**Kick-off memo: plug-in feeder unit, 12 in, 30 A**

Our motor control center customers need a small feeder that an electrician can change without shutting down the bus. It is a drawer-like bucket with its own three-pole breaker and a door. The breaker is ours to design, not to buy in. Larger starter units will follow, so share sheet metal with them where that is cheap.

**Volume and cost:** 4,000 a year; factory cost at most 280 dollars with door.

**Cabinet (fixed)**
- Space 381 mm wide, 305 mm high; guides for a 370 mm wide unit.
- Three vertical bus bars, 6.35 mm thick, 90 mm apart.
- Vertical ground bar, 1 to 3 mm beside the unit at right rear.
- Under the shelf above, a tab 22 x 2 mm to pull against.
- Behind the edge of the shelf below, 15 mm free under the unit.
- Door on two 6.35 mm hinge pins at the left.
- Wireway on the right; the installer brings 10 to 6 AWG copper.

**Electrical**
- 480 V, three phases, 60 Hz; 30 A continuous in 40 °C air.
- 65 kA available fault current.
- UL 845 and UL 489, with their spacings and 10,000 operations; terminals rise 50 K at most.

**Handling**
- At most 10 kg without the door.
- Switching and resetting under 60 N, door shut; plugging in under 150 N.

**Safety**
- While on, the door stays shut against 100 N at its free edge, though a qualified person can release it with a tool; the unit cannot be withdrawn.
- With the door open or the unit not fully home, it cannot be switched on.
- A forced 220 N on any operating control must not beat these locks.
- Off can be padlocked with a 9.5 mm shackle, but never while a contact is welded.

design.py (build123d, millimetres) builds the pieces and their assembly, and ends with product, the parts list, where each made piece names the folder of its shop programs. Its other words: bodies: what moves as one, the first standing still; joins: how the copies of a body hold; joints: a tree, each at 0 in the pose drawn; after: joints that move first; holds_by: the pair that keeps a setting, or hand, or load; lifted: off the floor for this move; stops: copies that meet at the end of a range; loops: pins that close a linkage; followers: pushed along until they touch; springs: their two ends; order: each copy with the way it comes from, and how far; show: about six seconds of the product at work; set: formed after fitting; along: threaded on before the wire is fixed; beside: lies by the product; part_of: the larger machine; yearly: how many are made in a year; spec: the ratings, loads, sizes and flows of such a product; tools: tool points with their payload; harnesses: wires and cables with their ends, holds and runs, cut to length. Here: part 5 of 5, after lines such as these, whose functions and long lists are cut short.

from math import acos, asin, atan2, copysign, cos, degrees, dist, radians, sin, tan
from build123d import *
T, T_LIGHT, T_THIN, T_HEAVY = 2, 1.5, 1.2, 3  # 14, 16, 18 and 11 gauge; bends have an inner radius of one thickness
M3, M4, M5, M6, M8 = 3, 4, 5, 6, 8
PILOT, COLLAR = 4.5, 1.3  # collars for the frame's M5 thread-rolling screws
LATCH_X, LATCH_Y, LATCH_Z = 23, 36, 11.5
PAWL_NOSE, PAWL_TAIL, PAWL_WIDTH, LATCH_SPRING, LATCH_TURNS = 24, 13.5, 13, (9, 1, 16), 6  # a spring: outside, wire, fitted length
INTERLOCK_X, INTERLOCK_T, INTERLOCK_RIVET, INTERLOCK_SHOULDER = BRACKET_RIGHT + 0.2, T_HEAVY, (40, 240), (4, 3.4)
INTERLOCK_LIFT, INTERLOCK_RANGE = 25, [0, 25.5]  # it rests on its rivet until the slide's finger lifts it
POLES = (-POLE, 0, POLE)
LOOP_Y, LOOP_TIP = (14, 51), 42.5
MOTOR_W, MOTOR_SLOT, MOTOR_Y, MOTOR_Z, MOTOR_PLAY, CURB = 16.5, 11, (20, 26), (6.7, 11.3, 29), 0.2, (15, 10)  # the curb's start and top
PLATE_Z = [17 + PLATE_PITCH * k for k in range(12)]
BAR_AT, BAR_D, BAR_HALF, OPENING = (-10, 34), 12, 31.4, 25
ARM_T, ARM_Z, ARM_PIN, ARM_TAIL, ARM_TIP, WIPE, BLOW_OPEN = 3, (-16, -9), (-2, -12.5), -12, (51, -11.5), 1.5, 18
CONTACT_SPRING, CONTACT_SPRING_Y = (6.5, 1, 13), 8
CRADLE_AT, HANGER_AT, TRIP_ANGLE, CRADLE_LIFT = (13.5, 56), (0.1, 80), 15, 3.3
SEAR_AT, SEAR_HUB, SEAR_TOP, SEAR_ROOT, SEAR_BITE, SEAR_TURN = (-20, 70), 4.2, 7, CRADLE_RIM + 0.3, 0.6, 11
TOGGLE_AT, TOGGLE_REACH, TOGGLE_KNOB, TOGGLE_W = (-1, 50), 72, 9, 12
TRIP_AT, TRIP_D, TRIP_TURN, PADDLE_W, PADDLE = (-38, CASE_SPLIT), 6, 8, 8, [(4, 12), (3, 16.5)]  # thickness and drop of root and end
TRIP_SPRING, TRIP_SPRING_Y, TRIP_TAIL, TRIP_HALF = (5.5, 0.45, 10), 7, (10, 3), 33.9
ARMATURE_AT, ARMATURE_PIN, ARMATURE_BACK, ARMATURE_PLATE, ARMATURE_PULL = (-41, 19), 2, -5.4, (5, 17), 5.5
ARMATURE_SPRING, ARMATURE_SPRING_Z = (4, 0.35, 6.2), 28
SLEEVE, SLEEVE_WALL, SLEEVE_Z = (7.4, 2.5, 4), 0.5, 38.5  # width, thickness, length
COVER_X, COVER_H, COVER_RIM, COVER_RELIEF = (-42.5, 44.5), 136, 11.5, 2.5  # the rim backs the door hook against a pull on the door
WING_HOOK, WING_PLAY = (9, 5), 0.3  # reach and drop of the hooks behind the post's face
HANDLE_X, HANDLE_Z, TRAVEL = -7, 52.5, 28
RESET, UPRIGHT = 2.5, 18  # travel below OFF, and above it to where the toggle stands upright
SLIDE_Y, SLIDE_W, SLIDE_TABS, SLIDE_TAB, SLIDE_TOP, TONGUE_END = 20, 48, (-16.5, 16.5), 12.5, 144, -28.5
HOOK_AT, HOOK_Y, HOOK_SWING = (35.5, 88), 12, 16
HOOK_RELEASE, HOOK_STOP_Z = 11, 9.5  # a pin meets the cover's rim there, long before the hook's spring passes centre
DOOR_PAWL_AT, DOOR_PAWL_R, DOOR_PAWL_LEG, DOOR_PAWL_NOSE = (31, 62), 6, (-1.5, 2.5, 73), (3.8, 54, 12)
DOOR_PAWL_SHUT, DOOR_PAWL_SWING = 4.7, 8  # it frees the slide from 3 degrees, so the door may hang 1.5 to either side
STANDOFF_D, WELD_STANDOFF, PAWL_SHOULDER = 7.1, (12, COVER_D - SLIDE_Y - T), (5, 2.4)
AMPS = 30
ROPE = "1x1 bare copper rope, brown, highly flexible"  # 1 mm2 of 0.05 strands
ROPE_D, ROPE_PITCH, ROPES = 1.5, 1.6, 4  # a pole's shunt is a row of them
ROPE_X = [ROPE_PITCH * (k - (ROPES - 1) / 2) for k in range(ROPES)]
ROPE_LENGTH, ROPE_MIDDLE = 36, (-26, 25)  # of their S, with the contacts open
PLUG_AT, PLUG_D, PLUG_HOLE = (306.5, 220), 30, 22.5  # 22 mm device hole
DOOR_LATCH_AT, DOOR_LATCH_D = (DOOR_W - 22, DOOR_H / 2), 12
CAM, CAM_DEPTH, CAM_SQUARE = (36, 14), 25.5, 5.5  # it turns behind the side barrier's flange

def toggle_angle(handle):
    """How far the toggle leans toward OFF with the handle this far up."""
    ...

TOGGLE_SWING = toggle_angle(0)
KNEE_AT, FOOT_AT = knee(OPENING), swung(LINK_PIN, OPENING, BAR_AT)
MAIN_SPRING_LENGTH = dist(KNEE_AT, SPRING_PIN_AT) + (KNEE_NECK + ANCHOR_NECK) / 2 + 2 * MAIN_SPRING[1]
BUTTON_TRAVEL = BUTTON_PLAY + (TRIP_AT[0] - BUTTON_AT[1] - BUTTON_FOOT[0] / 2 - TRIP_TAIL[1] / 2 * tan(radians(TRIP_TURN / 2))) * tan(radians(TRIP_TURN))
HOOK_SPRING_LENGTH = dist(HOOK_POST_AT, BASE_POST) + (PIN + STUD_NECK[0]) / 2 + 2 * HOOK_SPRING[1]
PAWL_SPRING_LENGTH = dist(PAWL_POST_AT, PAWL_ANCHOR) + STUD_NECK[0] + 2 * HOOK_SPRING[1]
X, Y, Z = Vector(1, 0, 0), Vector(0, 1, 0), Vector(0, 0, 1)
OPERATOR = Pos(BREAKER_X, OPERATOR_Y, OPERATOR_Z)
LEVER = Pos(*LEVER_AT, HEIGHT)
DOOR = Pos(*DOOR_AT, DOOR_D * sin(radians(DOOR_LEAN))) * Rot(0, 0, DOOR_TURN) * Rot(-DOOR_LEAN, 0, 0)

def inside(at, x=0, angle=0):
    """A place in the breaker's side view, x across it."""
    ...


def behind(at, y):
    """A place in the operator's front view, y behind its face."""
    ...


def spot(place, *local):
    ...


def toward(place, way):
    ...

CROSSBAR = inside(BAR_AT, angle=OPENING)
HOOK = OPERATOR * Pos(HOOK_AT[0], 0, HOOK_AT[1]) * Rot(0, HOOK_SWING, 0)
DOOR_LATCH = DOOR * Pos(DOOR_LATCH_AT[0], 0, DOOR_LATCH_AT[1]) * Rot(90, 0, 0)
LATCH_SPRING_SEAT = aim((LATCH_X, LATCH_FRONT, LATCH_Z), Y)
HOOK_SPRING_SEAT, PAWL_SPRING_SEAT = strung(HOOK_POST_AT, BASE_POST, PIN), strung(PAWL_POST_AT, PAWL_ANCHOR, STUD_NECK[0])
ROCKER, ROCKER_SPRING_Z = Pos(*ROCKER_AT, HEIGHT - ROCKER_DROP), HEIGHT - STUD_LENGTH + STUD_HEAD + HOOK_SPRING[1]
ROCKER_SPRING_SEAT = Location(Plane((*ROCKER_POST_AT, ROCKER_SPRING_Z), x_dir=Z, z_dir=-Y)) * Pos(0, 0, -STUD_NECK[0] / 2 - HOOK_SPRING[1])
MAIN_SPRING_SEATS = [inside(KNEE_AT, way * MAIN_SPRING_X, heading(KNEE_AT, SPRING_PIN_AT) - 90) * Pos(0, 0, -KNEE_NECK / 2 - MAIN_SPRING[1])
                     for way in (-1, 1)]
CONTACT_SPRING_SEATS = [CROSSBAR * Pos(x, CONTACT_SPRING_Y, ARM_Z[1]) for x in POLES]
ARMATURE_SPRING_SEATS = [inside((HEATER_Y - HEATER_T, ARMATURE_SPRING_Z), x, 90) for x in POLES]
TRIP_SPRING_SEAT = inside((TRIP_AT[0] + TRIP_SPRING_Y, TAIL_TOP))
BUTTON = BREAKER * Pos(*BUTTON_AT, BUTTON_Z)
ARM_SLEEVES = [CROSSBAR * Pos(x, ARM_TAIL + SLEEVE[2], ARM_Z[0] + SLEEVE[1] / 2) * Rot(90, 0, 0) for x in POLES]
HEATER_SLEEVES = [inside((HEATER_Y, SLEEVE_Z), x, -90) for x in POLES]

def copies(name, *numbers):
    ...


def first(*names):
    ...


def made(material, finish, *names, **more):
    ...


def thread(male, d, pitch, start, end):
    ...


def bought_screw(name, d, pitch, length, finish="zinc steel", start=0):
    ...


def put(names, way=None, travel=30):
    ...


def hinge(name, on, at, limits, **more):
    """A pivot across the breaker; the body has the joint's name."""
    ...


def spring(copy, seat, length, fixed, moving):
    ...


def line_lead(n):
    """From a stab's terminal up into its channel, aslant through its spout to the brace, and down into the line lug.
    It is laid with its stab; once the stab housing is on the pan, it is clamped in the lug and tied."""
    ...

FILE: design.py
def shunt(n):
    """Ropes in a slack S, hot-crimped into the sleeve on a heater and, as the mechanism goes in, into the one under the contact arm's tail."""
    ends, runs, ropes = {}, [], []
    for k, x in enumerate(ROPE_X, 1):
        fixed, moving = f"heater{k}", f"arm{k}"
        for end, sleeve, place in ((fixed, n + 3, HEATER_SLEEVES[n - 1]), (moving, n, ARM_SLEEVES[n - 1])):
            ends[end] = {"on": f"Braid sleeve-{sleeve}", "by": "weld", "at": spot(place, x, 0, SLEEVE[2]), "out": toward(place, Z)}
        runs.append([fixed, ROPE_LENGTH, spot(inside(ROPE_MIDDLE, POLES[n - 1] + x)), moving])
        ropes.append({"kind": ROPE, "d": ROPE_D, "from": fixed, "to": moving, "cores": [[f"T{n}", "1", "1", "brown", AMPS / ROPES]]})
    return {"name": f"Shunt T{n}", "after": f"Braid sleeve-{n + 3}", "ends": ends, "runs": runs, "cables": ropes}


THREE = (1, 2, 3)
WHITE, GREY, BLUE_GREY = "#dcdcd6 paint", "#8d9596 paint", "#7c8e92 paint"
QUARTER_TURN = "quarter-turn cam latch, slotted head, 12 mm hole"
DOOR_IS_SHUT = {"door pawl": DOOR_PAWL_SHUT}
ON, TRIPPED = {**DOOR_IS_SHUT, "handle": TRAVEL}, 9.4
LEVER_RANGE, ROCKER_RANGE, LATCH_RANGE = [-115, 3.6], [-4.27, 4.5], [-15, 103.7]
CRADLE_LIFTED, SHUT = {"cradle": CRADLE_LIFT, "crossbar": 0}, {**ON, "cradle": 0, "crossbar": -OPENING}

product = {
    "name": "Motor control center feeder bucket, 12 in, 30 A",
    "yearly": 4000,
    "part_of": "motor control center",
    "pieces": {
        **made("steel DC01", WHITE, "Top plate", "Bottom plate"),
        **made("steel DC01", GREY, "Back pan", "Side barrier", "Door", "Door catch", "Door finger", "Hinge leaf"),
        **made("steel DC01", BLUE_GREY, "Left post"),
        **made("galvanised steel DX51D", "#4a5052 galvanised steel", "Upper bracket", "Breaker support"),
        **made("steel DC01", "zinc steel", "Door cam", "Door pawl", "Racking pawl", "Armature", "Mechanism frame", "Upper link", "Lower link"),
        **made("steel DC01", "zinc steel", "Arc plate", set=True),
        # Sheet of this strength is the cold-forming grade S355MC
        **made("structural steel S355", GREY, "Racking lever", "Operator cover"),
        **made("structural steel S355", BLUE_GREY, "Operator base"),
        **made("structural steel S355", "zinc steel", "Toggle arm", "Door hook"),
        **made("steel C45", "zinc steel", "Slide", "Interlock bar"),  # quenched and tempered: they take a forced handle when the bar is blocked
        **made("galvanised steel DX51D", "galvanised steel", "Magnet yoke"),
        **made("steel DC01", "nickel", "Arc runner"),
        **made("electrical steel M400-50A", "blackened steel", "Slot motor"),
        **made("case-hardening steel 16MnCr5", "blackened steel", "Cradle", "Sear"),
        **made("steel C45", "blackened steel", "Latch pawl", "Knee pin", "Anchor pin", "Reset pin", "Toggle pin"),
        **made("cold-heading steel C10C", "blackened steel", "Hanger pin", set=True),
        **made("spring steel", "blackened steel", "Trip latch"),
        **made("free-cutting steel 11SMnPb30", "blackened steel", "Defeater bush"),
        **made("mild steel S235", "zinc steel", "Defeater", set=True),
        **made("spring steel", "steel", "Latch spring", "Hook spring", "Pawl spring", "Main spring", "Contact spring", "Trip spring"),
        **made("stainless steel 304", "stainless steel", "Heater", "Armature spring"),
        **made("spring steel", "blued steel", "Backup spring", "Ground spring", flexible=True),
        **made("copper CuCr1Zr", "tin", "Ground clip", flexible=True),
        **made("zinc", "#55504a paint", "Pull handle"),
        **made("foam", "black foam", "Gasket"),
        **made("vulcanised fibre", "black plastic", "Insulating sheet", "Chute cheek", "Vent baffle", "Arc barrier"),
        **made("aramid paper", "#e6d9b0 plastic", "Shunt guard"),
        **made("GPO-3 laminate", "#9c2f26 plastic", "Anvil"),
        **made("ABS", "white plastic", "Nameplate"),
        **made("PA6-GF30", "black plastic", "Handle"),
        **made("PA6", "#14808a plastic", "Handle cap"),
        **made("PA6", "#b3261e plastic", "Trip button"),
        **made("PBT-GF30 V0", "#f0662e plastic", "Stab housing", "Stab base", "Motor shroud"),
        **made("PBT-GF30 V0", "black plastic", "Lead brace"),
        **made("BMC", "#2b2d31 plastic", "Breaker base", "Breaker cover", "Crossbar", "Toggle", "Trip bar"),
        **made("copper CuCr1Zr", "tin", "Stab clip"),
        **made("copper ETP", "copper", "Line strap", "Load strap", "Contact arm"),
        **made("tungsten-copper contact", "silver", "Contact"),
        **made("bimetal strip steel", "steel", "Bimetal"),  # DIN 1715 TB 1435: specific deflection 14.8e-6 / K, 0.35 ohm mm2 / m
        **made("aluminium 6061-T6", "tin", "Box lug"),
        "Frame screw": bought_screw("thread-rolling screw M5x10, slotted hexagon washer head, serrated", M5, -0.8, 10, "#5a5650 zinc steel"),
        "Operator screw": bought_screw("thread-rolling screw M5x16, slotted hexagon washer head, serrated", M5, -0.8, 16, "blackened steel"),
        "Latch screw": bought_screw("slotted cheese head screw M6x50 with nylon locking patch", M6, 1, 50, "blackened steel"),
        "Pivot screw": bought_screw("slotted shoulder screw M5, shoulder 7x4", M5, 0.8, 13, "blackened steel", 4),
        "Pivot nut": {"bought": "ISO7040 M5"},
        "Thrust washer": {"bought": "nylon shim washer 7.2x14x0.5", "material": "PA6", "finish": "white plastic"},
        "Wave washer": {"bought": "wave spring washer 7.2x11", "material": "spring steel", "finish": "blackened steel"},
        "Crest spacer": {"bought": "round weld spacer 6.6x10x4", "material": "steel", "finish": BLUE_GREY},
        "Pull rivet": {"bought": "countersunk semi-tubular rivet 4x8", "material": "steel", "finish": "zinc steel", "set": True},
        "Guide rivet": {"bought": "shoulder rivet 3, shoulder 4x3.4, head 9", "material": "steel", "finish": "zinc steel", "set": True},
        "Ground rivet": {"bought": "RIVET 3x3.6"},
        "Nameplate rivet": {"bought": "RIVET 3x3.5", "finish": "blackened steel"},
        "Stab rivet": {"bought": "RIVET 4x4.3", "finish": "copper"},
        "Stab washer": {"bought": "conical spring washer DIN 6796 4.3x9x1", "material": "spring steel", "finish": "zinc steel"},
        "Support nut": {"bought": "CLINCH M4"},
        "Base nut": {"bought": "CLINCH M4"},
        "Housing nut": {"bought": "CLINCH M5"},
        "Mechanism nut": {"bought": "CLINCH M3"},
        "Base screw": {"bought": "ISO7045 M4x8"},
        "Handle screw": {"bought": "TAPPING 4.2x13"},
        "Brace screw": {"bought": "TAPPING 4.2x13"},
        "Cover screw": {"bought": "TAPPING 3.5x16"},
        "Strap screw": {"bought": "TAPPING 3.5x9.5"},
        "Trip unit screw": {"bought": "TAPPING 2.9x9.5"},
        "Housing screw": {"bought": "ISO7045 M5x16"},
        "Mechanism screw": {"bought": "ISO7045 M3x6"},
        "Mounting screw": {"bought": "ISO4762 M4x70"},
        "Bracket screw": bought_screw("pan head machine screw M4x110", M4, 0.7, 110),
        "Bracket washer": {"bought": "heavy washer DIN 7349 4.3x12x1.6", "material": "steel", "finish": "zinc steel"},
        "Lug screw": {"bought": "ISO4026 M8x16"},
        "Calibration screw": {"bought": "ISO4026 M3x8"},
        "Arm buffer": {"bought": "push-in stem bumper, head 7x4.5, stem 3.4x7 for a 3 mm hole, 70 Shore A", "material": "silicone", "finish": "#b3261e rubber"},
        "Braid sleeve": {"bought": "flat copper crimp sleeve 7.4x2.5x4 for 4 mm2 of rope, closed end, bell mouth", "material": "copper", "finish": "copper"},
        "Pigtail": {"bought": "flat copper braid 4 mm2, 8x1x28, ends compacted", "material": "copper", "finish": "copper", "grams": 1},
        "Spring post": {"bought": "grooved drive pin 3x22 with head 6", "material": "steel", "finish": "blackened steel"},
        "Spring stud": {"bought": "grooved pin with neck DIN 1469 3x8", "material": "steel", "finish": "blackened steel"},
        "Hook stop": {"bought": "grooved pin ISO 8741 3x8", "material": "steel", "finish": "blackened steel"},
        "Pawl standoff": {"bought": "projection weld spacer M4, 12x8, with pilot", "material": "steel", "finish": BLUE_GREY,
                          "threads": [thread(False, M4, 0.7, -WELD_STANDOFF[1], T)]},
        "Racking standoff": {"bought": "STANDOFF M4x8"},
        "Pawl screw": bought_screw("slotted shoulder screw M4, shoulder 5x2.4", M4, 0.7, PAWL_SHOULDER[1] + 6, start=PAWL_SHOULDER[1]),
        "Crossbar pin": {"bought": "coiled spring pin ISO 8750 3x10", "material": "spring steel", "finish": "blackened steel"},
        "Armature pin": {"bought": "ISO2338 2x16"},
        "Frame pin": {"bought": "hardened dowel pin ISO 8734 3x28", "material": "bearing steel 100Cr6", "finish": "steel"},
        "Sear pin": {"bought": "hardened dowel pin ISO 8734 4x28", "material": "bearing steel 100Cr6", "finish": "steel"},
        "Ring terminal": {"bought": "crimp ring terminal 8 AWG, 4.3 hole, uninsulated, brazed seam", "material": "copper", "finish": "tin", "grams": 2},
        "Window edging": {"bought": "neoprene U-channel edging 3.2x6 for 1.2 sheet, adhesive-lined, cut to 560", "material": "rubber",
                          "finish": "black rubber", "grams": 11},
        "Hole plug": {"bought": "blanking plug for a 22 mm hole", "material": "PA6", "finish": "black plastic", "grams": 3},
        "Door latch body": {"bought": QUARTER_TURN, "material": "zinc", "finish": "chrome", "grams": 10,
                            "threads": [thread(True, DOOR_LATCH_D, 1, 0, CAM_DEPTH - 1)]},
        "Door latch spindle": {"bought": QUARTER_TURN, "material": "zinc", "finish": "chrome", "grams": 10,
                               "threads": [thread(False, M4, 0.7, CAM_DEPTH + T_HEAVY - 0.2, CAM_DEPTH - 8)]},
        "Door latch nut": {"bought": "ISO4035 M12x1"},
        "Cam screw": {"bought": "ISO7045 M4x8"},
    },
    "bodies": {
        "frame": ["Bottom plate-1"],
        "racking lever": ["Racking lever-1"],
        "racking pawl": ["Racking pawl-1", "Spring stud-4"],
        "lower latch": first("Latch screw", "Latch pawl"),
        "handle": first("Handle", "Slide") + copies("Handle cap", 1, 2) + copies("Handle screw", 1, 2),
        "interlock bar": ["Interlock bar-1"],
        "door hook": first("Door hook", "Defeater", "Spring post", "Hook stop"),
        "door pawl": first("Door pawl", "Spring stud"),
        "toggle": first("Toggle", "Anchor pin", "Reset pin") + copies("Toggle arm", 1, 2),
        "crossbar": ["Crossbar-1"] + copies("Crossbar pin", 1, 2, 3, 4),
        "cradle": first("Cradle", "Frame pin"),
        "sear": first("Sear", "Sear pin"),
        "upper link": first("Knee pin", "Hanger pin") + copies("Upper link", 1, 2),
        "lower link": ["Lower link-1"],
        "trip bar": first("Trip bar", "Trip latch"),
        "trip button": ["Trip button-1"],
        **{f"arm {n}": [f"Contact arm-{n}", f"Contact-{n + 3}", f"Braid sleeve-{n}"] for n in THREE},
        **{f"armature {n}": [f"Armature-{n}"] for n in THREE},
        "door latch": first("Door latch spindle", "Door cam", "Cam screw"),
    },
    "joins": [
        *[[copy, "Side barrier-1", "glue"] for copy in first("Gasket", "Window edging")],
        ["Defeater bush-1", "Operator cover-1", "press"],
        ["Defeater-1", "Door hook-1", "stake"],
        ["Guide rivet-1", "Upper bracket-1", "stake"],
        *[[copy, "Door hook-1", "press"] for copy in first("Spring post", "Hook stop")],
        ["Spring stud-4", "Racking pawl-1", "press"],
        *[[copy, "Top plate-1", "press"] for copy in ("Spring stud-5", "Racking standoff-1")],
        ["Spring stud-1", "Door pawl-1", "press"],
        *[[copy, "Operator base-1", "press"] for copy in copies("Spring stud", 2, 3)],
        ["Trip latch-1", "Trip bar-1", "overmould"],
        *[[pin, "Toggle arm-1", "press"] for pin in first("Anchor pin", "Reset pin")],
        *[[f"Frame pin-{n}", copy, "press"] for n, copy in zip((1, 2), first("Cradle", "Mechanism frame"))],
        ["Sear pin-1", "Sear-1", "press"],
        *[[f"Crossbar pin-{n}", "Crossbar-1", "press"] for n in (1, 2, 3, 4)],
        *[[f"Support nut-{n}", f"Breaker support-{(n + 1) // 2}", "press"] for n in (1, 2, 3, 4)],
        *[[copy, "Operator base-1", "weld"] for copy in first("Crest spacer", "Pawl standoff")],  # projection welds
        ["Pawl screw-1", "Pawl standoff-1", "glue"],  # thread locker
        ["Pawl screw-2", "Racking standoff-1", "glue"],  # thread locker
        ["Cam screw-1", "Door latch spindle-1", "glue"],  # thread locker
        *[join for n in (1, 2) for join in (
            [f"Base nut-{n}", "Operator base-1", "press"],
            [f"Housing nut-{n}", "Back pan-1", "press"],
            [f"Mechanism nut-{n}", "Mechanism frame-1", "press"],
            [f"Mechanism screw-{n}", f"Mechanism nut-{n}", "glue"],  # thread locker
            [f"Handle cap-{n}", "Handle-1", "weld"],  # ultrasonic
            [f"Toggle pin-{n}", "Mechanism frame-1", "press"],
            [f"Toggle arm-{n}", "Toggle-1", "overmould"],
            ["Hanger pin-1", f"Upper link-{n}", "stake"],
            ["Knee pin-1", f"Upper link-{n}", "press"],
            [f"Hinge leaf-{n}", "Door-1", "weld"])],  # spot welds
        *[join for n in THREE for join in (
            [f"Ring terminal-{n}", f"Stab clip-{n}", "solder"],  # the two tinned faces are sweated together after riveting
            [f"Contact-{n}", f"Line strap-{n}", "solder"],  # silver braze
            [f"Contact-{n + 3}", f"Contact arm-{n}", "solder"],
            [f"Arc runner-{n}", f"Line strap-{n}", "solder"],
            [f"Braid sleeve-{n}", f"Contact arm-{n}", "solder"],
            [f"Braid sleeve-{n + 3}", f"Heater-{n}", "solder"],
            [f"Pigtail-{n}", f"Load strap-{n}", "solder"],
            [f"Pigtail-{n}", f"Bimetal-{n}", "solder"],
            [f"Bimetal-{n}", f"Heater-{n}", "weld"],  # spot welds, foot to foot
            [f"Magnet yoke-{n}", f"Heater-{n}", "weld"],  # one projection weld
            [f"Shunt guard-{n}", f"Magnet yoke-{n}", "glue"],  # the paper's own acrylic adhesive, class F
            [f"Motor shroud-{n}", f"Line strap-{n}", "glue"],  # silicone adhesive
            [f"Anvil-{n}", f"Line strap-{n}", "glue"],
            [f"Arm buffer-{n}", "Breaker cover-1", "press"],
            [f"Calibration screw-{n}", f"Bimetal-{n}", "glue"],  # sealed with varnish once it is set
            [f"Armature pin-{n}", f"Magnet yoke-{n}", "press"])],
        *[[f"Arc plate-{k + 1}", f"Chute cheek-{k // len(PLATE_Z) * 2 + n}", "stake"] for k in range(3 * len(PLATE_Z)) for n in (1, 2)],
        *[[copy, "Door-1", "weld"] for copy in first("Door catch", "Door finger")],  # spot welds
        ["Hole plug-1", "Door-1", "snap"],
    ],
    "joints": [
        {"name": "handle", "type": "slide", "on": "frame", "moves": "handle", "at": spot(OPERATOR, 0, SLIDE_Y + T / 2, HANDLE_Z), "axis": list(Z),
         "range": [-RESET, TRAVEL], "after": {**DOOR_IS_SHUT, **CRADLE_LIFTED},  # below OFF the reset pin carries the cradle along
         "holds_by": ["Main spring-1", "Anchor pin-1"]},  # the main springs hold the toggle past centre, on and off
        {"name": "interlock bar", "type": "slide", "on": "frame", "moves": "interlock bar", "at": [INTERLOCK_X + INTERLOCK_T / 2, *INTERLOCK_RIVET], "axis": list(Z),
         "range": INTERLOCK_RANGE},
        {"name": "door hook", "type": "hinge", "on": "frame", "moves": "door hook", "at": spot(HOOK), "axis": list(-Y), "range": [-HOOK_RELEASE, HOOK_SWING]},
        {"name": "door pawl", "type": "hinge", "on": "frame", "moves": "door pawl", "at": spot(behind(DOOR_PAWL_AT, SLIDE_Y + T / 2)), "axis": list(-Y),
         "range": [0, DOOR_PAWL_SWING]},
        {"name": "racking lever", "type": "hinge", "on": "frame", "moves": "racking lever", "at": spot(LEVER), "axis": list(Z), "range": LEVER_RANGE,
         "holds_by": ["Wave washer-1", "Racking lever-1"]},
        {"name": "racking pawl", "type": "hinge", "on": "frame", "moves": "racking pawl", "at": spot(ROCKER, 0, 0, -T / 2), "axis": list(Z), "range": ROCKER_RANGE},
        {"name": "lower latch", "type": "hinge", "on": "frame", "moves": "lower latch", "at": [LATCH_X, LATCH_Y, LATCH_Z], "axis": list(Y),
         "range": LATCH_RANGE, "holds_by": ["Latch spring-1", "Latch pawl-1"], "lifted": True},
        {"name": "door latch", "type": "hinge", "on": "frame", "moves": "door latch", "at": spot(DOOR_LATCH), "axis": toward(DOOR, Y), "range": [0, 90],
         "holds_by": ["Door latch body-1", "Door latch spindle-1"]},
        hinge("toggle", "frame", inside(TOGGLE_AT), [toggle_angle(handle) - TOGGLE_SWING for handle in (TRAVEL, -RESET)]),
        # Once the toggle has carried the main springs past the hanger pin, they straighten the links and shut the contacts
        hinge("crossbar", "frame", CROSSBAR, [-OPENING, 0], after={**ON, "cradle": 0}),
        hinge("trip bar", "frame", inside(TRIP_AT), [0, TRIP_TURN]),
        {"name": "trip button", "type": "slide", "on": "frame", "moves": "trip button", "at": spot(BUTTON), "axis": list(Y), "range": [0, BUTTON_TRAVEL],
         "after": {"trip bar": TRIP_TURN}},
        hinge("sear", "frame", inside(SEAR_AT), [0, SEAR_TURN], after={"trip bar": TRIP_TURN}),
        hinge("cradle", "frame", inside(CRADLE_AT), [-TRIP_ANGLE, CRADLE_LIFT], after={**ON, "trip bar": TRIP_TURN, "sear": SEAR_TURN, "crossbar": 0}),
        hinge("upper link", "cradle", inside(HANGER_AT), [-10, 40]),
        hinge("lower link", "upper link", inside(KNEE_AT), [-85, 10]),
        *[hinge(f"arm {n}", "crossbar", CROSSBAR * Pos(x, *ARM_PIN), [0, BLOW_OPEN], after=SHUT) for n, x in zip(THREE, POLES)],
        *[hinge(f"armature {n}", "frame", inside(ARMATURE_AT, x), [-ARMATURE_PULL, 0], after={"trip bar": TRIP_TURN}) for n, x in zip(THREE, POLES)],
    ],
    "loops": [
        {"between": ["handle", "toggle"], "type": "slot", "at": spot(inside(TOGGLE_AT, angle=TOGGLE_SWING), 0, 0, TOGGLE_REACH), "axis": list(X), "along": list(Y)},
        {"between": ["lower link", "crossbar"], "at": spot(inside(FOOT_AT)), "axis": list(X)},
    ],
    "followers": [
        {"joint": "door hook", "between": ["Door hook-1", "Handle-1"], "toward": 1},
        {"joint": "racking pawl", "between": ["Racking pawl-1", "Racking lever-1"], "toward": -1},
        {"joint": "interlock bar", "between": ["Interlock bar-1", "Slide-1"], "toward": -1},
        *[{"joint": f"arm {n}", "between": [f"Contact-{n + 3}", f"Contact-{n}"], "toward": -1} for n in THREE],
    ],
    "stops": [
        {"joint": "handle", "at": -RESET, "between": ["Slide-1", "Operator base-1"]},
        {"joint": "handle", "at": TRAVEL, "between": ["Slide-1", "Operator cover-1"]},
        *[{"joint": "interlock bar", "at": at, "between": ["Interlock bar-1", "Guide rivet-1"]} for at in INTERLOCK_RANGE],
        *[{"joint": "racking lever", "at": at, "between": ["Racking lever-1", "Top plate-1"]} for at in LEVER_RANGE],
        *[{"joint": "lower latch", "at": at, "between": ["Latch pawl-1", "Bottom plate-1"]} for at in LATCH_RANGE],
        {"joint": "door hook", "at": HOOK_SWING, "between": ["Spring post-1", "Operator cover-1"]},
        {"joint": "door hook", "at": -HOOK_RELEASE, "between": ["Hook stop-1", "Operator cover-1"]},
        {"joint": "racking pawl", "at": ROCKER_RANGE[0], "between": ["Racking pawl-1", "Interlock bar-1"]},
        *[{"joint": "door pawl", "at": at, "between": ["Door pawl-1", "Operator base-1"]} for at in (0, DOOR_PAWL_SWING)],
        *[{"joint": f"armature {n}", "at": -ARMATURE_PULL, "between": [f"Armature-{n}", f"Magnet yoke-{n}"]} for n in THREE],
        *[{"joint": f"armature {n}", "at": 0, "between": [f"Armature-{n}", f"Heater-{n}"]} for n in THREE],
        {"joint": "trip bar", "at": 0, "between": ["Trip latch-1", "Sear-1"]},
        {"joint": "trip bar", "at": TRIP_TURN, "between": ["Trip bar-1", "Breaker cover-1"]},
        {"joint": "trip button", "at": 0, "between": ["Trip button-1", "Breaker cover-1"]},
        {"joint": "trip button", "at": BUTTON_TRAVEL, "between": ["Trip button-1", "Trip bar-1"]},
        {"joint": "crossbar", "at": 0, "between": ["Contact arm-2", "Arm buffer-2"]},
        {"joint": "crossbar", "at": -OPENING, "between": ["Lower link-1", "Cradle-1"]},
        {"joint": "cradle", "at": -TRIP_ANGLE, "between": ["Cradle-1", "Frame pin-2"]},
    ],

    "springs": [
        spring("Latch spring-1", LATCH_SPRING_SEAT, LATCH_SPRING[2], "frame", "lower latch"),
        spring("Hook spring-1", HOOK_SPRING_SEAT, HOOK_SPRING_LENGTH, "door hook", "frame"),
        spring("Pawl spring-1", PAWL_SPRING_SEAT, PAWL_SPRING_LENGTH, "door pawl", "frame"),
        spring("Pawl spring-2", ROCKER_SPRING_SEAT, PAWL_SPRING_LENGTH, "racking pawl", "frame"),
        spring("Trip spring-1", TRIP_SPRING_SEAT, TRIP_SPRING[2], "trip bar", "sear"),
        *[spring(f"Main spring-{n}", seat, MAIN_SPRING_LENGTH, "upper link", "toggle") for n, seat in zip((1, 2), MAIN_SPRING_SEATS)],
        *[spring(f"Contact spring-{n}", seat, CONTACT_SPRING[2], f"arm {n}", "crossbar") for n, seat in zip(THREE, CONTACT_SPRING_SEATS)],
        *[spring(f"Armature spring-{n}", seat, ARMATURE_SPRING[2], "frame", f"armature {n}") for n, seat in zip(THREE, ARMATURE_SPRING_SEATS)],
    ],
    # One supply: the cabinet's vertical bus, 480 V, three phases, 60 Hz, 30 A drawn, 65 kA available. Each phase runs from its stab by an
    # 8 AWG lead (600 V, 105 C) to the line lug, then by the looped line strap, contacts, arm, four ropes (crimped in two brazed sleeves),
    # heater, bimetal, pigtail and load strap to the load lug, where the field cable ends. The ground clip earths the pan, and
    # serrated screws on bare pads bond the other steel to it. There is no control circuit: the door hook keeps the door shut and the
    # interlock bar the racking lever while the breaker is on; the two pawls keep it off while the door or the lever is open.
    # The three load cables are the installer's: they come from the wireway through the side barrier's edged window.
    "harnesses": [harness(n) for harness in (line_lead, shunt) for n in THREE],
    "order": [
        put("Bottom plate-1"),
        put("Latch pawl-1", Z), put("Latch spring-1", Z), put("Latch screw-1", -Y, 60),
        put("Pull handle-1", Z), put(copies("Pull rivet", 1, 2), -Z),
        {"group": "pan", "steps": [
            put("Back pan-1"), put(copies("Housing nut", 1, 2), -Y), put("Ground clip-1", -X), put("Ground spring-1", Z),
            put(copies("Ground rivet", 1, 2), -Y),
            {"group": "support 1", "steps": [
                put("Breaker support-1"), put(copies("Support nut", 1, 2), Y), put("Lead brace-1", Z), put(copies("Brace screw", 1, 2), -Z)]},
            put("@support 1", -Y),
            {"group": "support 2", "steps": [put("Breaker support-2"), put(copies("Support nut", 3, 4), Y)]},
            put("@support 2", -Y),
            put(copies("Frame screw", 14, 15, 16, 17), Y),
            {"group": "breaker", "steps": [
                put("Breaker base-1"),
                *[step for n in THREE for step in (
                    {"group": f"line end {n}", "steps": [
                        put(f"Line strap-{n}"), {"put": [f"Slot motor-{n}"], "path": [[0, 0, LOOP_TIP + 0.2 - MOTOR_Y[0]], [0, -30, 0]]},
                        put(f"Contact-{n}", -Y), put(f"Arc runner-{n}", -Y), put(f"Anvil-{n}", X), put(f"Box lug-{n}", Z)]},
                    put(f"@line end {n}", -Y, 60), put(f"Motor shroud-{n}", -Y, 60),
                    {"group": f"trip unit {n}", "steps": [
                        put(f"Heater-{n}"), put(f"Braid sleeve-{n + 3}", Z), put(f"Magnet yoke-{n}", Z),
                        {"group": f"load end {n}", "steps": [put(f"Load strap-{n}"), put(f"Pigtail-{n}", Z), put(f"Bimetal-{n}", Z)]}, put(f"@load end {n}", Y),
                        {"group": f"armature {n}", "steps": [put(f"Armature-{n}"), put(f"Armature spring-{n}", Z)]},
                        {"put": [f"@armature {n}"], "path": [[0, 0, -1], [0, -50, 0]]}, put(f"Armature pin-{n}", X), put(f"Box lug-{n + 3}", -Z)]},
                    put(f"@trip unit {n}", -Y, 60))],
                put(copies("Strap screw", *range(1, 7)) + copies("Trip unit screw", *THREE), -Y, 60), put(copies("Lug screw", *range(1, 7)), -Y, 60),
                {"put": copies("Shunt guard", *THREE), "path": [[0, 0, SLEEVE[2]], [0, -60, 0]]},
                *[step for n in THREE for step in (
                    {"group": f"chute {n}", "steps": [
                        put(f"Chute cheek-{2 * n - 1}"), put([f"Arc plate-{n * len(PLATE_Z) - k}" for k in range(len(PLATE_Z))], X), put(f"Chute cheek-{2 * n}", X)]},
                    put(f"@chute {n}", -Y, 60), put(f"Vent baffle-{n}", -Y, 60))],
                {"group": "mechanism", "steps": [
                    put("Crossbar-1"),
                    *[step for n in (2, 1, 3) for step in (
                        {"group": f"moving contact {n}", "steps": [
                            put(f"Contact arm-{n}"), put(f"Contact-{n + 3}", toward(CROSSBAR, -Z)), put(f"Braid sleeve-{n}", toward(CROSSBAR, -Y))]},
                        put(f"Contact spring-{n}", toward(CROSSBAR, -Z)), put(f"@moving contact {n}", toward(CROSSBAR, -Z)),
                        put(f"Crossbar pin-{n}", -X if n == 1 else X, 12))],
                    {"group": "linkage", "steps": [
                        put("Cradle-1"), put("Hanger pin-1", X), put("Upper link-1", -X), put("Knee pin-1", X), put("Lower link-1", X), put("Upper link-2", X)]},
                    put("@linkage", -Y, 50), put("Crossbar pin-4", X, 50),
                    {"group": "cheeks", "steps": [put("Mechanism frame-1"), put(copies("Mechanism nut", 1, 2), -Y, 70)]}, put("@cheeks", Z, 80),
                    {"group": "toggle", "steps": [
                        put(copies("Toggle arm", 1, 2)), put("Toggle-1", toward(inside(TOGGLE_AT, angle=TOGGLE_SWING), Z)), put(first("Anchor pin", "Reset pin"), -X)]},
                    {"put": ["@toggle"], "path": [[0, 0, 1], [0, -60, 0]]}, put("Toggle pin-1", -X), put("Toggle pin-2", X),
                    put(copies("Frame pin", 1, 2), X, 50), put(copies("Main spring", 1, 2), -Z, 40),
                    {"group": "trip bar", "steps": [put("Trip latch-1"), put("Trip bar-1", Y)]},
                    {"put": ["@trip bar"], "path": [[0, -8, 0], [0, 0, -40]]},
                    put("Trip spring-1", -Y, 10), {"put": ["Sear-1"], "path": [[0, -3.4, 0], [0, 0, -40]]}, put("Sear pin-1", X, 50)]},
                put("@mechanism", -Y, 70), put(copies("Mechanism screw", 1, 2), Y), put(copies("Arc barrier", *THREE), -Y, 60),
                put(copies("Calibration screw", *THREE), -Z, 40),
                {"group": "lid", "steps": [put("Breaker cover-1"), put(["Trip button-1"] + copies("Arm buffer", *THREE), Y, 90)]},
                put("@lid", -Y, 120), put(copies("Cover screw", 1, 2, 3, 4), -Y, 60)]},
            put("Insulating sheet-1", -Y), put("@breaker", -Y, 140), put(copies("Mounting screw", 1, 2), -Y, 120),
            {"group": "bracket", "steps": [put("Upper bracket-1"), put("Interlock bar-1", X), put("Guide rivet-1", X)]},
            put("@bracket", -Y, 60), put(copies("Bracket washer", 1, 2), -Y), put(copies("Bracket screw", 1, 2), -Y, 140),
            {"group": "stabs", "steps": [
                put("Stab housing-1"),
                *[step for n in THREE for step in (
                    {"group": f"stab {n}", "steps": [put(f"Stab clip-{n}"), put(f"Backup spring-{n}", Z), put(f"Ring terminal-{n}", Z),
                                                     put(f"Stab washer-{n}", -Z), put(f"Stab rivet-{n}", -Y)]},
                    put(f"@stab {n}", -Y, 65))],
                put("Stab base-1", -Y)]},
            put("@stabs", Y, 50), put(copies("Housing screw", 1, 2), Y, 50),
            {"group": "operator", "steps": [
                put("Operator cover-1"), put("Defeater bush-1", -Y), put("Defeater-1", -Y),
                {"group": "grip", "steps": [put("Handle-1"), put("Handle cap-1", -X), put("Handle cap-2", X)]},
                put("@grip", Y, 90),
                {"group": "hook", "steps": [put("Door hook-1"), put(first("Spring post", "Hook stop"), Y)]},
                put("@hook", Y),
                {"group": "carriage", "steps": [
                    put("Operator base-1"), put("Crest spacer-1", Y), put("Pawl standoff-1", -Y), put(copies("Base nut", 1, 2), Y), put(copies("Spring stud", 2, 3), -Y),
                    {"put": ["Slide-1"], "path": [[0, 0, T + 1 - TONGUE_END], [0, -50, 0]]},
                    {"group": "pawl", "steps": [put("Door pawl-1"), put("Spring stud-1", Y)]},
                    {"put": ["@pawl"], "path": [[DOOR_PAWL_NOSE[0], 0, 0], [0, 0, 14], [0, -30, 0]]}, put("Pawl screw-1", -Y), put("Pawl spring-1", X)]},
                {"put": ["@carriage"], "path": [[0, 0, COVER_H - SLIDE_TOP - T], [0, 50, 0]]},
                put(copies("Base screw", 1, 2), -Y, 50), put(copies("Handle screw", 1, 2), Y), put("Hook spring-1", X)]},
            put("@operator", -Y, 90), put("Operator screw-1", -Y),
            # The post's slots go over the operator's hooks, and up behind them
            {"put": ["Left post-1"], "path": [[0, 0, -WING_HOOK[1] - 0.2], [-COLLAR - 0.1, T, 0], [0, WING_HOOK[0] + 1, 0], [-40, 0, 0]]},
            put(copies("Frame screw", 9, 10), -X)]},
        put("@pan", Z, 40), put(copies("Frame screw", 1, 2), -Y), put(copies("Frame screw", 5, 6), -X),
        put("Side barrier-1", Z, 40), put(copies("Frame screw", 12, 13), X), put("Window edging-1", X),
        {"group": "top", "steps": [
            put("Top plate-1"), put("Racking standoff-1", Z), put("Spring stud-5", -Z),
            {"group": "rocker", "steps": [put("Racking pawl-1"), put("Spring stud-4", Z)]},
            {"put": ["@rocker"], "path": [[0, 12, 0], [0, 0, -30]]}, put("Pawl screw-2", -Z), put("Pawl spring-2", -Z),
            put("Thrust washer-1", Z), put("Racking lever-1", Z), put("Wave washer-1", Z), put("Pivot screw-1", Z), put("Pivot nut-1", -Z)]},
        put("@top", Z, 40), put(copies("Frame screw", 7, 8), -X), put("Frame screw-11", X),
        {"put": ["Frame screw-3"], "path": [[0, -20, 0], [0, 0, -10], [-100, 0, 0]]},  # from the open left side, clear of the line leads
        {"put": ["Frame screw-4"], "path": [[0, -20, 0], [-60, 0, 0], [0, 0, -80], [0, -220, 0]]},
        put("Gasket-1", -Y),
        {"group": "door", "steps": [
            put("Door-1"), put(first("Door catch", "Door finger") + copies("Hinge leaf", 1, 2), toward(DOOR, Y)),
            put(first("Nameplate", "Hole plug"), toward(DOOR, -Y)), put(copies("Nameplate rivet", 1, 2), toward(DOOR, -Y)),
            put(first("Door latch body", "Door latch spindle"), toward(DOOR, -Y)),
            *[put(name, toward(DOOR, Y)) for name in first("Door latch nut", "Door cam", "Cam screw")]]},
        put("@door", Z),
    ],
    "show": [
        {"move": {"racking lever": -70}, "seconds": 0.8},
        {"move": {"racking lever": 0}, "seconds": 0.8},
        {"move": {"lower latch": 90, "door latch": 90, **DOOR_IS_SHUT}, "seconds": 0.6},
        {"move": ON, "seconds": 0.8},  # the door hook swings out, and the interlock bar rises behind the racking lever
        {"move": {"crossbar": -OPENING, "cradle": 0}, "seconds": 0.3},  # the contacts snap shut
        {"move": {"trip bar": TRIP_TURN, "armature 2": -ARMATURE_PULL}, "seconds": 0.3},  # a fault trips it
        {"move": {"sear": SEAR_TURN}, "seconds": 0.1},
        {"move": {"crossbar": 0, "cradle": -TRIP_ANGLE}, "seconds": 0.2},
        {"move": {"handle": TRIPPED, "armature 2": 0}, "seconds": 0.4},
        {"move": {"handle": TRIPPED / 2, "cradle": -7, "crossbar": 0}, "seconds": 0.3},  # the reset pin lifts the cradle back under the sear
        {"move": {"handle": -RESET, **CRADLE_LIFTED}, "seconds": 0.4},
        {"move": {"sear": 0}, "seconds": 0.1},
        {"move": {"trip bar": 0}, "seconds": 0.1},
        {"move": {"handle": 0, "cradle": 0, "crossbar": 0}, "seconds": 0.2},
        {"move": {"lower latch": 0, "door latch": 0, "door pawl": 0}, "seconds": 0.6},
    ],
    "beside": ["Door-1"],
    "spec": {
        "grams": 8900,
        "volts": 480, "amps": AMPS, "hz": 60, "ka": 65, "watts_lost": 12, "cooling": "AN",
        "hot": {f"{name}-{n}": celsius for name, celsius in (("Heater", 90), ("Bimetal", 85)) for n in THREE},  # at 30 A, in air of 40 C
        "mates": [["Door-1", "22 mm hole", spot(DOOR, PLUG_AT[0], 0, PLUG_AT[1]), toward(DOOR, -Y)],
                  *[[f"Stab clip-{n}", "vertical bus bar 6.35"] for n in THREE], ["Ground clip-1", "vertical ground bar"], ["Racking lever-1", "shelf tab 22 x 2"]],
        # A hard push on the handle and on the racking lever, and the push of a stab onto the bus
        "loads": [{"joint": "handle", "newtons": 220}, {"joint": "racking lever", "newtons": 220}, {"on": "Stab clip-2", "newtons": 100, "way": list(-Y)}],
        "swap": {"pull": list(-Y), "grip": "Pull handle-1", "release": "racking lever", "live": False, "tools": True},
    },
}
